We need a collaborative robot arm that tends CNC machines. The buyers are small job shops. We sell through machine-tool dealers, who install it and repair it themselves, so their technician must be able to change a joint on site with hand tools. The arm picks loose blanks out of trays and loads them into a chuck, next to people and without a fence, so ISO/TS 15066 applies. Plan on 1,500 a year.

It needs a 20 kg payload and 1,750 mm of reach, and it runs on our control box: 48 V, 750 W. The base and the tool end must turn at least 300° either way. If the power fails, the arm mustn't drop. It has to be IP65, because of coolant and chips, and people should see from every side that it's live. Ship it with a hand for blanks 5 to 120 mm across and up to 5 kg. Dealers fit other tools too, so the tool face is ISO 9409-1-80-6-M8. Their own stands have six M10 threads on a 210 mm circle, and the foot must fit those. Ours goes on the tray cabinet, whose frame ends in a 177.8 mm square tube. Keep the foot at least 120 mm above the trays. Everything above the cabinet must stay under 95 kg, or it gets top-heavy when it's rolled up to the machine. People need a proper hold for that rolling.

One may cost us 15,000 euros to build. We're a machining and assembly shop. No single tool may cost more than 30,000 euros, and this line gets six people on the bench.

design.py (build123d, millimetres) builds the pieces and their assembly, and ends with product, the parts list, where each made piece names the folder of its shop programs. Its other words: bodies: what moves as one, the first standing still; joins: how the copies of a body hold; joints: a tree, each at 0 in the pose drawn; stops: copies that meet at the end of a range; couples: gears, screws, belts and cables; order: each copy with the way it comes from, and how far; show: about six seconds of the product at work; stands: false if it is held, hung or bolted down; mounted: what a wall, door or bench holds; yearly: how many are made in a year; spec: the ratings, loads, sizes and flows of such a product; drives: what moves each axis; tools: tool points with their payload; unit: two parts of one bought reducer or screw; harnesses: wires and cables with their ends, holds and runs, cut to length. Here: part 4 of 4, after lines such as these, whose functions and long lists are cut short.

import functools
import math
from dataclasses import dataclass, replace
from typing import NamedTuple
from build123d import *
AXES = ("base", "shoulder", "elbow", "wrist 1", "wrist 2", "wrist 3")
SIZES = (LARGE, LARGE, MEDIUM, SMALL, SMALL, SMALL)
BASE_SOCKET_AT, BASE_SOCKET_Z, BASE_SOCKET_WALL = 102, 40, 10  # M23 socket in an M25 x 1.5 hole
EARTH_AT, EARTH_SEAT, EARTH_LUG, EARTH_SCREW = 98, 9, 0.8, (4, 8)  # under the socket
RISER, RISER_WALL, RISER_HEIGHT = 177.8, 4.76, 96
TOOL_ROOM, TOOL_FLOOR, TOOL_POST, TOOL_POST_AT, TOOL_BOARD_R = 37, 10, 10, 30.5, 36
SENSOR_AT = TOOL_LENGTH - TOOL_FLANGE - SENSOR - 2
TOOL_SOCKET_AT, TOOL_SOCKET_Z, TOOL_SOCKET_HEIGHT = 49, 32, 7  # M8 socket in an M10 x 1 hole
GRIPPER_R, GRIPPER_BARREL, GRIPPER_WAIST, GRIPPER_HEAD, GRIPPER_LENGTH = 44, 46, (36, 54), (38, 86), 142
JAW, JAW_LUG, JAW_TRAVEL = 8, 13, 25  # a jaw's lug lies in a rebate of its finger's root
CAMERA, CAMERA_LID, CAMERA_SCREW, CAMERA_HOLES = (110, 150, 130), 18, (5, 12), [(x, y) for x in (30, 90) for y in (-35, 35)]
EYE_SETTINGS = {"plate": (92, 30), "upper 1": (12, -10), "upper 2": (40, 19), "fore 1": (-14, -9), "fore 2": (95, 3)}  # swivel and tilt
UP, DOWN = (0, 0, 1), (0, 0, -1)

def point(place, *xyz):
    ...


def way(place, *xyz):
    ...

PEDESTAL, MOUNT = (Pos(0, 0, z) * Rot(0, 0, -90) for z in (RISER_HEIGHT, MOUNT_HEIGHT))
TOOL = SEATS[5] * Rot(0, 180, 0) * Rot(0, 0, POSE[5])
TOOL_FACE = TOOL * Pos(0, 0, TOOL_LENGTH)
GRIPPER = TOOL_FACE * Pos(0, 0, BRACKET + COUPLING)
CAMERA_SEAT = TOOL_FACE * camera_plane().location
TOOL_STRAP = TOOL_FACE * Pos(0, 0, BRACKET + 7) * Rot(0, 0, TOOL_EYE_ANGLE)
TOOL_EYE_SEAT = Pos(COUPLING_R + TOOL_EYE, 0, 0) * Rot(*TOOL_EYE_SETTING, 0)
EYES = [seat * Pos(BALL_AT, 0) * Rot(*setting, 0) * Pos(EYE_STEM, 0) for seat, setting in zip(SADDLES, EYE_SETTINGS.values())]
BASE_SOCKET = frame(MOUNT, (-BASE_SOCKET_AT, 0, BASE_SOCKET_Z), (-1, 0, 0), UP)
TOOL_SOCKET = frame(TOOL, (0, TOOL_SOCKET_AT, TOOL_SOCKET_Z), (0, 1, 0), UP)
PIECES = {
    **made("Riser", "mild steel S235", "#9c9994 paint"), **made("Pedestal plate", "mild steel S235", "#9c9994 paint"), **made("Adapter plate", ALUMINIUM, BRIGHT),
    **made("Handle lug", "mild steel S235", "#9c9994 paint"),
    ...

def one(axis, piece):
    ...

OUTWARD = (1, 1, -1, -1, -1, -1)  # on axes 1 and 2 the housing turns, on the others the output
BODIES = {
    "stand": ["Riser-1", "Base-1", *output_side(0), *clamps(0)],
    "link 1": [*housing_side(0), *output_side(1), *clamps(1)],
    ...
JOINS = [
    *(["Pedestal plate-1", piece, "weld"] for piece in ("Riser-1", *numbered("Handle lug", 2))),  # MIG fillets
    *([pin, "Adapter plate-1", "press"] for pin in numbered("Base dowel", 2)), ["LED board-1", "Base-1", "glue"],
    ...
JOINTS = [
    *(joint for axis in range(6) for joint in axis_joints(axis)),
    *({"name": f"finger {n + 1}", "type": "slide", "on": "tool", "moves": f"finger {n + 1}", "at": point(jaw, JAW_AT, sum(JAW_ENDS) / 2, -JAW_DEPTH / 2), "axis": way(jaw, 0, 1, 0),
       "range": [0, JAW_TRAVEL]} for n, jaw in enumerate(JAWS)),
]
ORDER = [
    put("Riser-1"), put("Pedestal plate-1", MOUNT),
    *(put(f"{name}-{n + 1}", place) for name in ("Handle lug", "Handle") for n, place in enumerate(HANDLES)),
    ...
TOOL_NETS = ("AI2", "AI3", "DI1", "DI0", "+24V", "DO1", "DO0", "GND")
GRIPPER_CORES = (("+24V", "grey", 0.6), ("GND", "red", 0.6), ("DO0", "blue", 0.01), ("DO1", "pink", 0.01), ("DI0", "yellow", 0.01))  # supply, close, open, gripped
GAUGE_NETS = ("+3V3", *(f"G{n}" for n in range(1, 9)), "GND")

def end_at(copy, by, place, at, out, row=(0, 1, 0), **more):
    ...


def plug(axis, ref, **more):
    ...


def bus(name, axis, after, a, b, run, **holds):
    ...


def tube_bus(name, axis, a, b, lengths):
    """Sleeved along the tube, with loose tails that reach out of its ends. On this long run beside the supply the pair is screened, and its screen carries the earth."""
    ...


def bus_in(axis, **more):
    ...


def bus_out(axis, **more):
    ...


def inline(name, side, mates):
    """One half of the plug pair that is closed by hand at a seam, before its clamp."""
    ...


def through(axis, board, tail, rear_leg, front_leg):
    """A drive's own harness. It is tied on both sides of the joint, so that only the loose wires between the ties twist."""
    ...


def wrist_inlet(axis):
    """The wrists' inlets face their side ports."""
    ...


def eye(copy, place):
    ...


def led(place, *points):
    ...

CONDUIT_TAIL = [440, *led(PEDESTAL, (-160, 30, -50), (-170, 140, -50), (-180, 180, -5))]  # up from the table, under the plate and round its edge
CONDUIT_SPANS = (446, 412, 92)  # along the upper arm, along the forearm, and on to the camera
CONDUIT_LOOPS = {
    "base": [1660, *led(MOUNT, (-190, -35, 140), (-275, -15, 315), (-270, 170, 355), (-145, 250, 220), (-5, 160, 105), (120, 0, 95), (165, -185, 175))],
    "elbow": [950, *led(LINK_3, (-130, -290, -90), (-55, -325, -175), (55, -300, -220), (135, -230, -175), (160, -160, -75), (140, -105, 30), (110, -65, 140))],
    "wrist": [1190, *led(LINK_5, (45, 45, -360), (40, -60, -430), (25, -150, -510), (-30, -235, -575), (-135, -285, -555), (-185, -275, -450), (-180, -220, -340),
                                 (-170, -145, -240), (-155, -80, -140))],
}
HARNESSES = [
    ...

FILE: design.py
    bus("link 1 lead", 1, one(0, "sleeve bush"), bus_out(0), inline("link 1", -1, "shoulder bus.b"), [148]),
    through(1, bus_in, inline("link 1", 1, "link 1 lead.b"), 50, 110),
    bus("shoulder lead", 2, one(1, "sleeve bush"), bus_out(1), inline("shoulder", -1, "upper arm bus.a"), [148]),
    tube_bus("upper arm bus", 2, inline("shoulder", 1, "shoulder lead.b"), inline("elbow", -1, "elbow lead.a"), (140, 585, 96)),
    bus("elbow lead", 2, one(2, "sleeve bush"), inline("elbow", 1, "upper arm bus.b"), bus_in(2), [100]),
    through(2, bus_out, inline("forearm", -1, "forearm bus.a"), 55, 148),
    tube_bus("forearm bus", 3, inline("forearm", 1, "elbow bus.b"), wrist_inlet(3), (110, 512, 120)),
    *(through(axis, bus_out, wrist_inlet(axis + 1), 50, 70) for axis in (3, 4)),
    through(5, bus_out, bus_in(6), 32, 70),
    {"name": "light", "after": "Base socket-1",  # long enough to plug in before the board is laid down
     "ends": {"socket": end_at("Base socket-1", "lead", BASE_SOCKET, (7, 0, -BASE_SOCKET_WALL), DOWN, pitch=3), "board": {"board": "LED board-1", "ref": "J1"}},
     "runs": [["socket", 105, "board"]],
     "wires": [["LIGHT", "socket.9", "board.1", "AWG26 PTFE green", 0.04], ["GND", "socket.10", "board.2", "AWG26 PTFE black", 0.04]]},
    {"name": "earth", "after": "Base socket-1",
     "ends": {"socket": end_at("Base socket-1", "lead", BASE_SOCKET, (-8, 0, -BASE_SOCKET_WALL), DOWN),
              "lug": end_at("Base-1", "ring M4", MOUNT, (-EARTH_AT, 0, EARTH_SEAT), (1, 0, 0), DOWN)},
     "runs": [["socket", 50, "lug"]],
     "wires": [["EARTH", "socket.11", "lug.1", "AWG16 PTFE green-yellow", 0.1]]},
    {"name": "tool socket", "after": "Tool socket-1",
     "ends": {"socket": end_at("Tool socket-1", "lead", TOOL_SOCKET, (0, 0, TOOL_ROOM - TOOL_SOCKET_AT), DOWN, pitch=0.9), "board": plug(6, "J2")},
     "runs": [["socket", 32, "board"]],
     "wires": [[net, f"socket.{pin}", f"board.{pin}", f"AWG26 PTFE {colour}", 0.6 if pin > 4 else 0.01]
               for pin, (net, colour) in enumerate(zip(TOOL_NETS, ("white", "brown", "green", "yellow", "grey", "pink", "blue", "red")), 1)]},
    {"name": "gauges", "after": "Gauge foil-1",
     "ends": {"foil": end_at("Gauge foil-1", "lead", TOOL, (-10, 0, SENSOR_AT - 0.4), DOWN, pitch=0.8), "board": plug(6, "J3")},
     "runs": [["foil", 70, *led(TOOL, (-8, -16, SENSOR_AT - 7), (-24, -20, SENSOR_AT - 6)), "board"]],
     "wires": [[net, f"foil.{pin}", f"board.{pin}", "AWG30 PTFE white", 0.02] for pin, net in enumerate(GAUGE_NETS, 1)]},
    {"name": "gripper",
     "ends": {"plug": end_at("Tool socket-1", "M8 8", TOOL_SOCKET, (0, 0, TOOL_SOCKET_HEIGHT), UP, exit=way(TOOL, *UP)),
              "gripper": end_at("Gripper body-1", "lead", GRIPPER, (0, GRIPPER_R, 10), (0, 0.8, -0.6), (1, 0, 0))},
     "runs": [["plug", 85, "gripper"]],
     "cables": [{"kind": "5x0.14 robot cable", "d": 4, "from": "plug", "to": "gripper",
                 "cores": [[net, str(TOOL_NETS.index(net) + 1), str(n), colour, amps] for n, (net, colour, amps) in enumerate(GRIPPER_CORES, 1)]}]},

    {"name": "conduit",
     "ends": {"box": {"by": "open", "at": point(PEDESTAL, -165, -65, -RISER_HEIGHT), "out": way(PEDESTAL, 0.1, 0.7, 0.7)},
              "camera": end_at("Camera back-1", "lead", CAMERA_SEAT, (0, -68, CAMERA_LID / 2), (-1, 0, 0))},
     "holds": {**{name: eye(f"Conduit eye-{n + 1}", EYES[n]) for n, name in enumerate(EYE_SETTINGS)},
               "tool": eye("Tool strap-1", TOOL_STRAP * TOOL_EYE_SEAT)},
     "runs": [{"cover": "conduit 15",
               "via": ["box", *CONDUIT_TAIL, "plate", *CONDUIT_LOOPS["base"], "upper 1", CONDUIT_SPANS[0], "upper 2", *CONDUIT_LOOPS["elbow"],
                       "fore 1", CONDUIT_SPANS[1], "fore 2", *CONDUIT_LOOPS["wrist"], "tool", CONDUIT_SPANS[2], "camera"]}],
     "cables": [{"kind": "4x0.14 screened robot cable", "d": 4.4, "from": "box", "to": "camera", "amps": 0.25}]},
]

product = {
    "name": "Six-axis collaborative arm, 20 kg, with gripper and camera",
    "yearly": 1500,
    "pieces": PIECES,
    "bodies": BODIES,
    "joins": JOINS,
    "joints": JOINTS,
    "couples": [
        *({"follows": f"{name} rotor", "drive": name, "ratio": -OUTWARD[axis] * SIZES[axis].ratio, "unit": True,
           "between": [one(axis, "wave generator"), one(axis, "flexspline" if OUTWARD[axis] > 0 else "circular spline")]} for axis, name in enumerate(AXES)),
    ],
    "stops": [{"joint": f"{name} brake", "at": end, "between": [one(axis, "brake pin"), one(axis, "solenoid")]}
              for axis, name in enumerate(AXES) for end in (0, SIZES[axis].rear.stroke)],
    "drives": [
        *({"joint": name, "by": [one(axis, "stator"), one(axis, "rotor")], "rated": j.rated, "peak": j.peak, "speed": j.speed, "brake": True}
          for axis, (name, j) in enumerate(zip(AXES, SIZES))),
        *({"joint": f"finger {n}", "by": ["Gripper body-1", f"Gripper jaw-{n}"], "rated": 130, "peak": 185, "speed": 75, "brake": True} for n in (1, 2)),
    ],
    "tools": [{"on": "Tool flange-1", "at": point(TOOL_FACE, 0, 0, 0), "payload_kg": 20}],
    "harnesses": HARNESSES,
    "order": ORDER,
    "show": [
        {"move": {"base": 70, "shoulder": -60, "elbow": -6, "wrist 1": 66, "wrist 3": -60, "finger 1": JAW_TRAVEL, "finger 2": JAW_TRAVEL}, "seconds": 1.6},
        {"move": {"finger 1": 2, "finger 2": 2}, "seconds": 0.4},
        {"move": {"base": 30, "shoulder": -35, "elbow": 10, "wrist 1": 25, "wrist 3": 0}, "seconds": 1},
        {"move": {"base": 10, "shoulder": -60, "elbow": 40, "wrist 1": 20, "wrist 2": 40, "wrist 3": -45}, "seconds": 1.4},
        {"move": {"finger 1": JAW_TRAVEL, "finger 2": JAW_TRAVEL}, "seconds": 0.4},
        {"move": {name: 0 for name in (*AXES, "finger 1", "finger 2")}, "seconds": 1.4},
    ],
    "stands": False,
    "mounted": ["Riser-1"],
    "spec": {"grams": 84000, "volts": 48, "watts": 750, "ip": 65, "mates": [["Base-1", "PCD 210"], ["Tool flange-1", "PCD 80"]]},
}
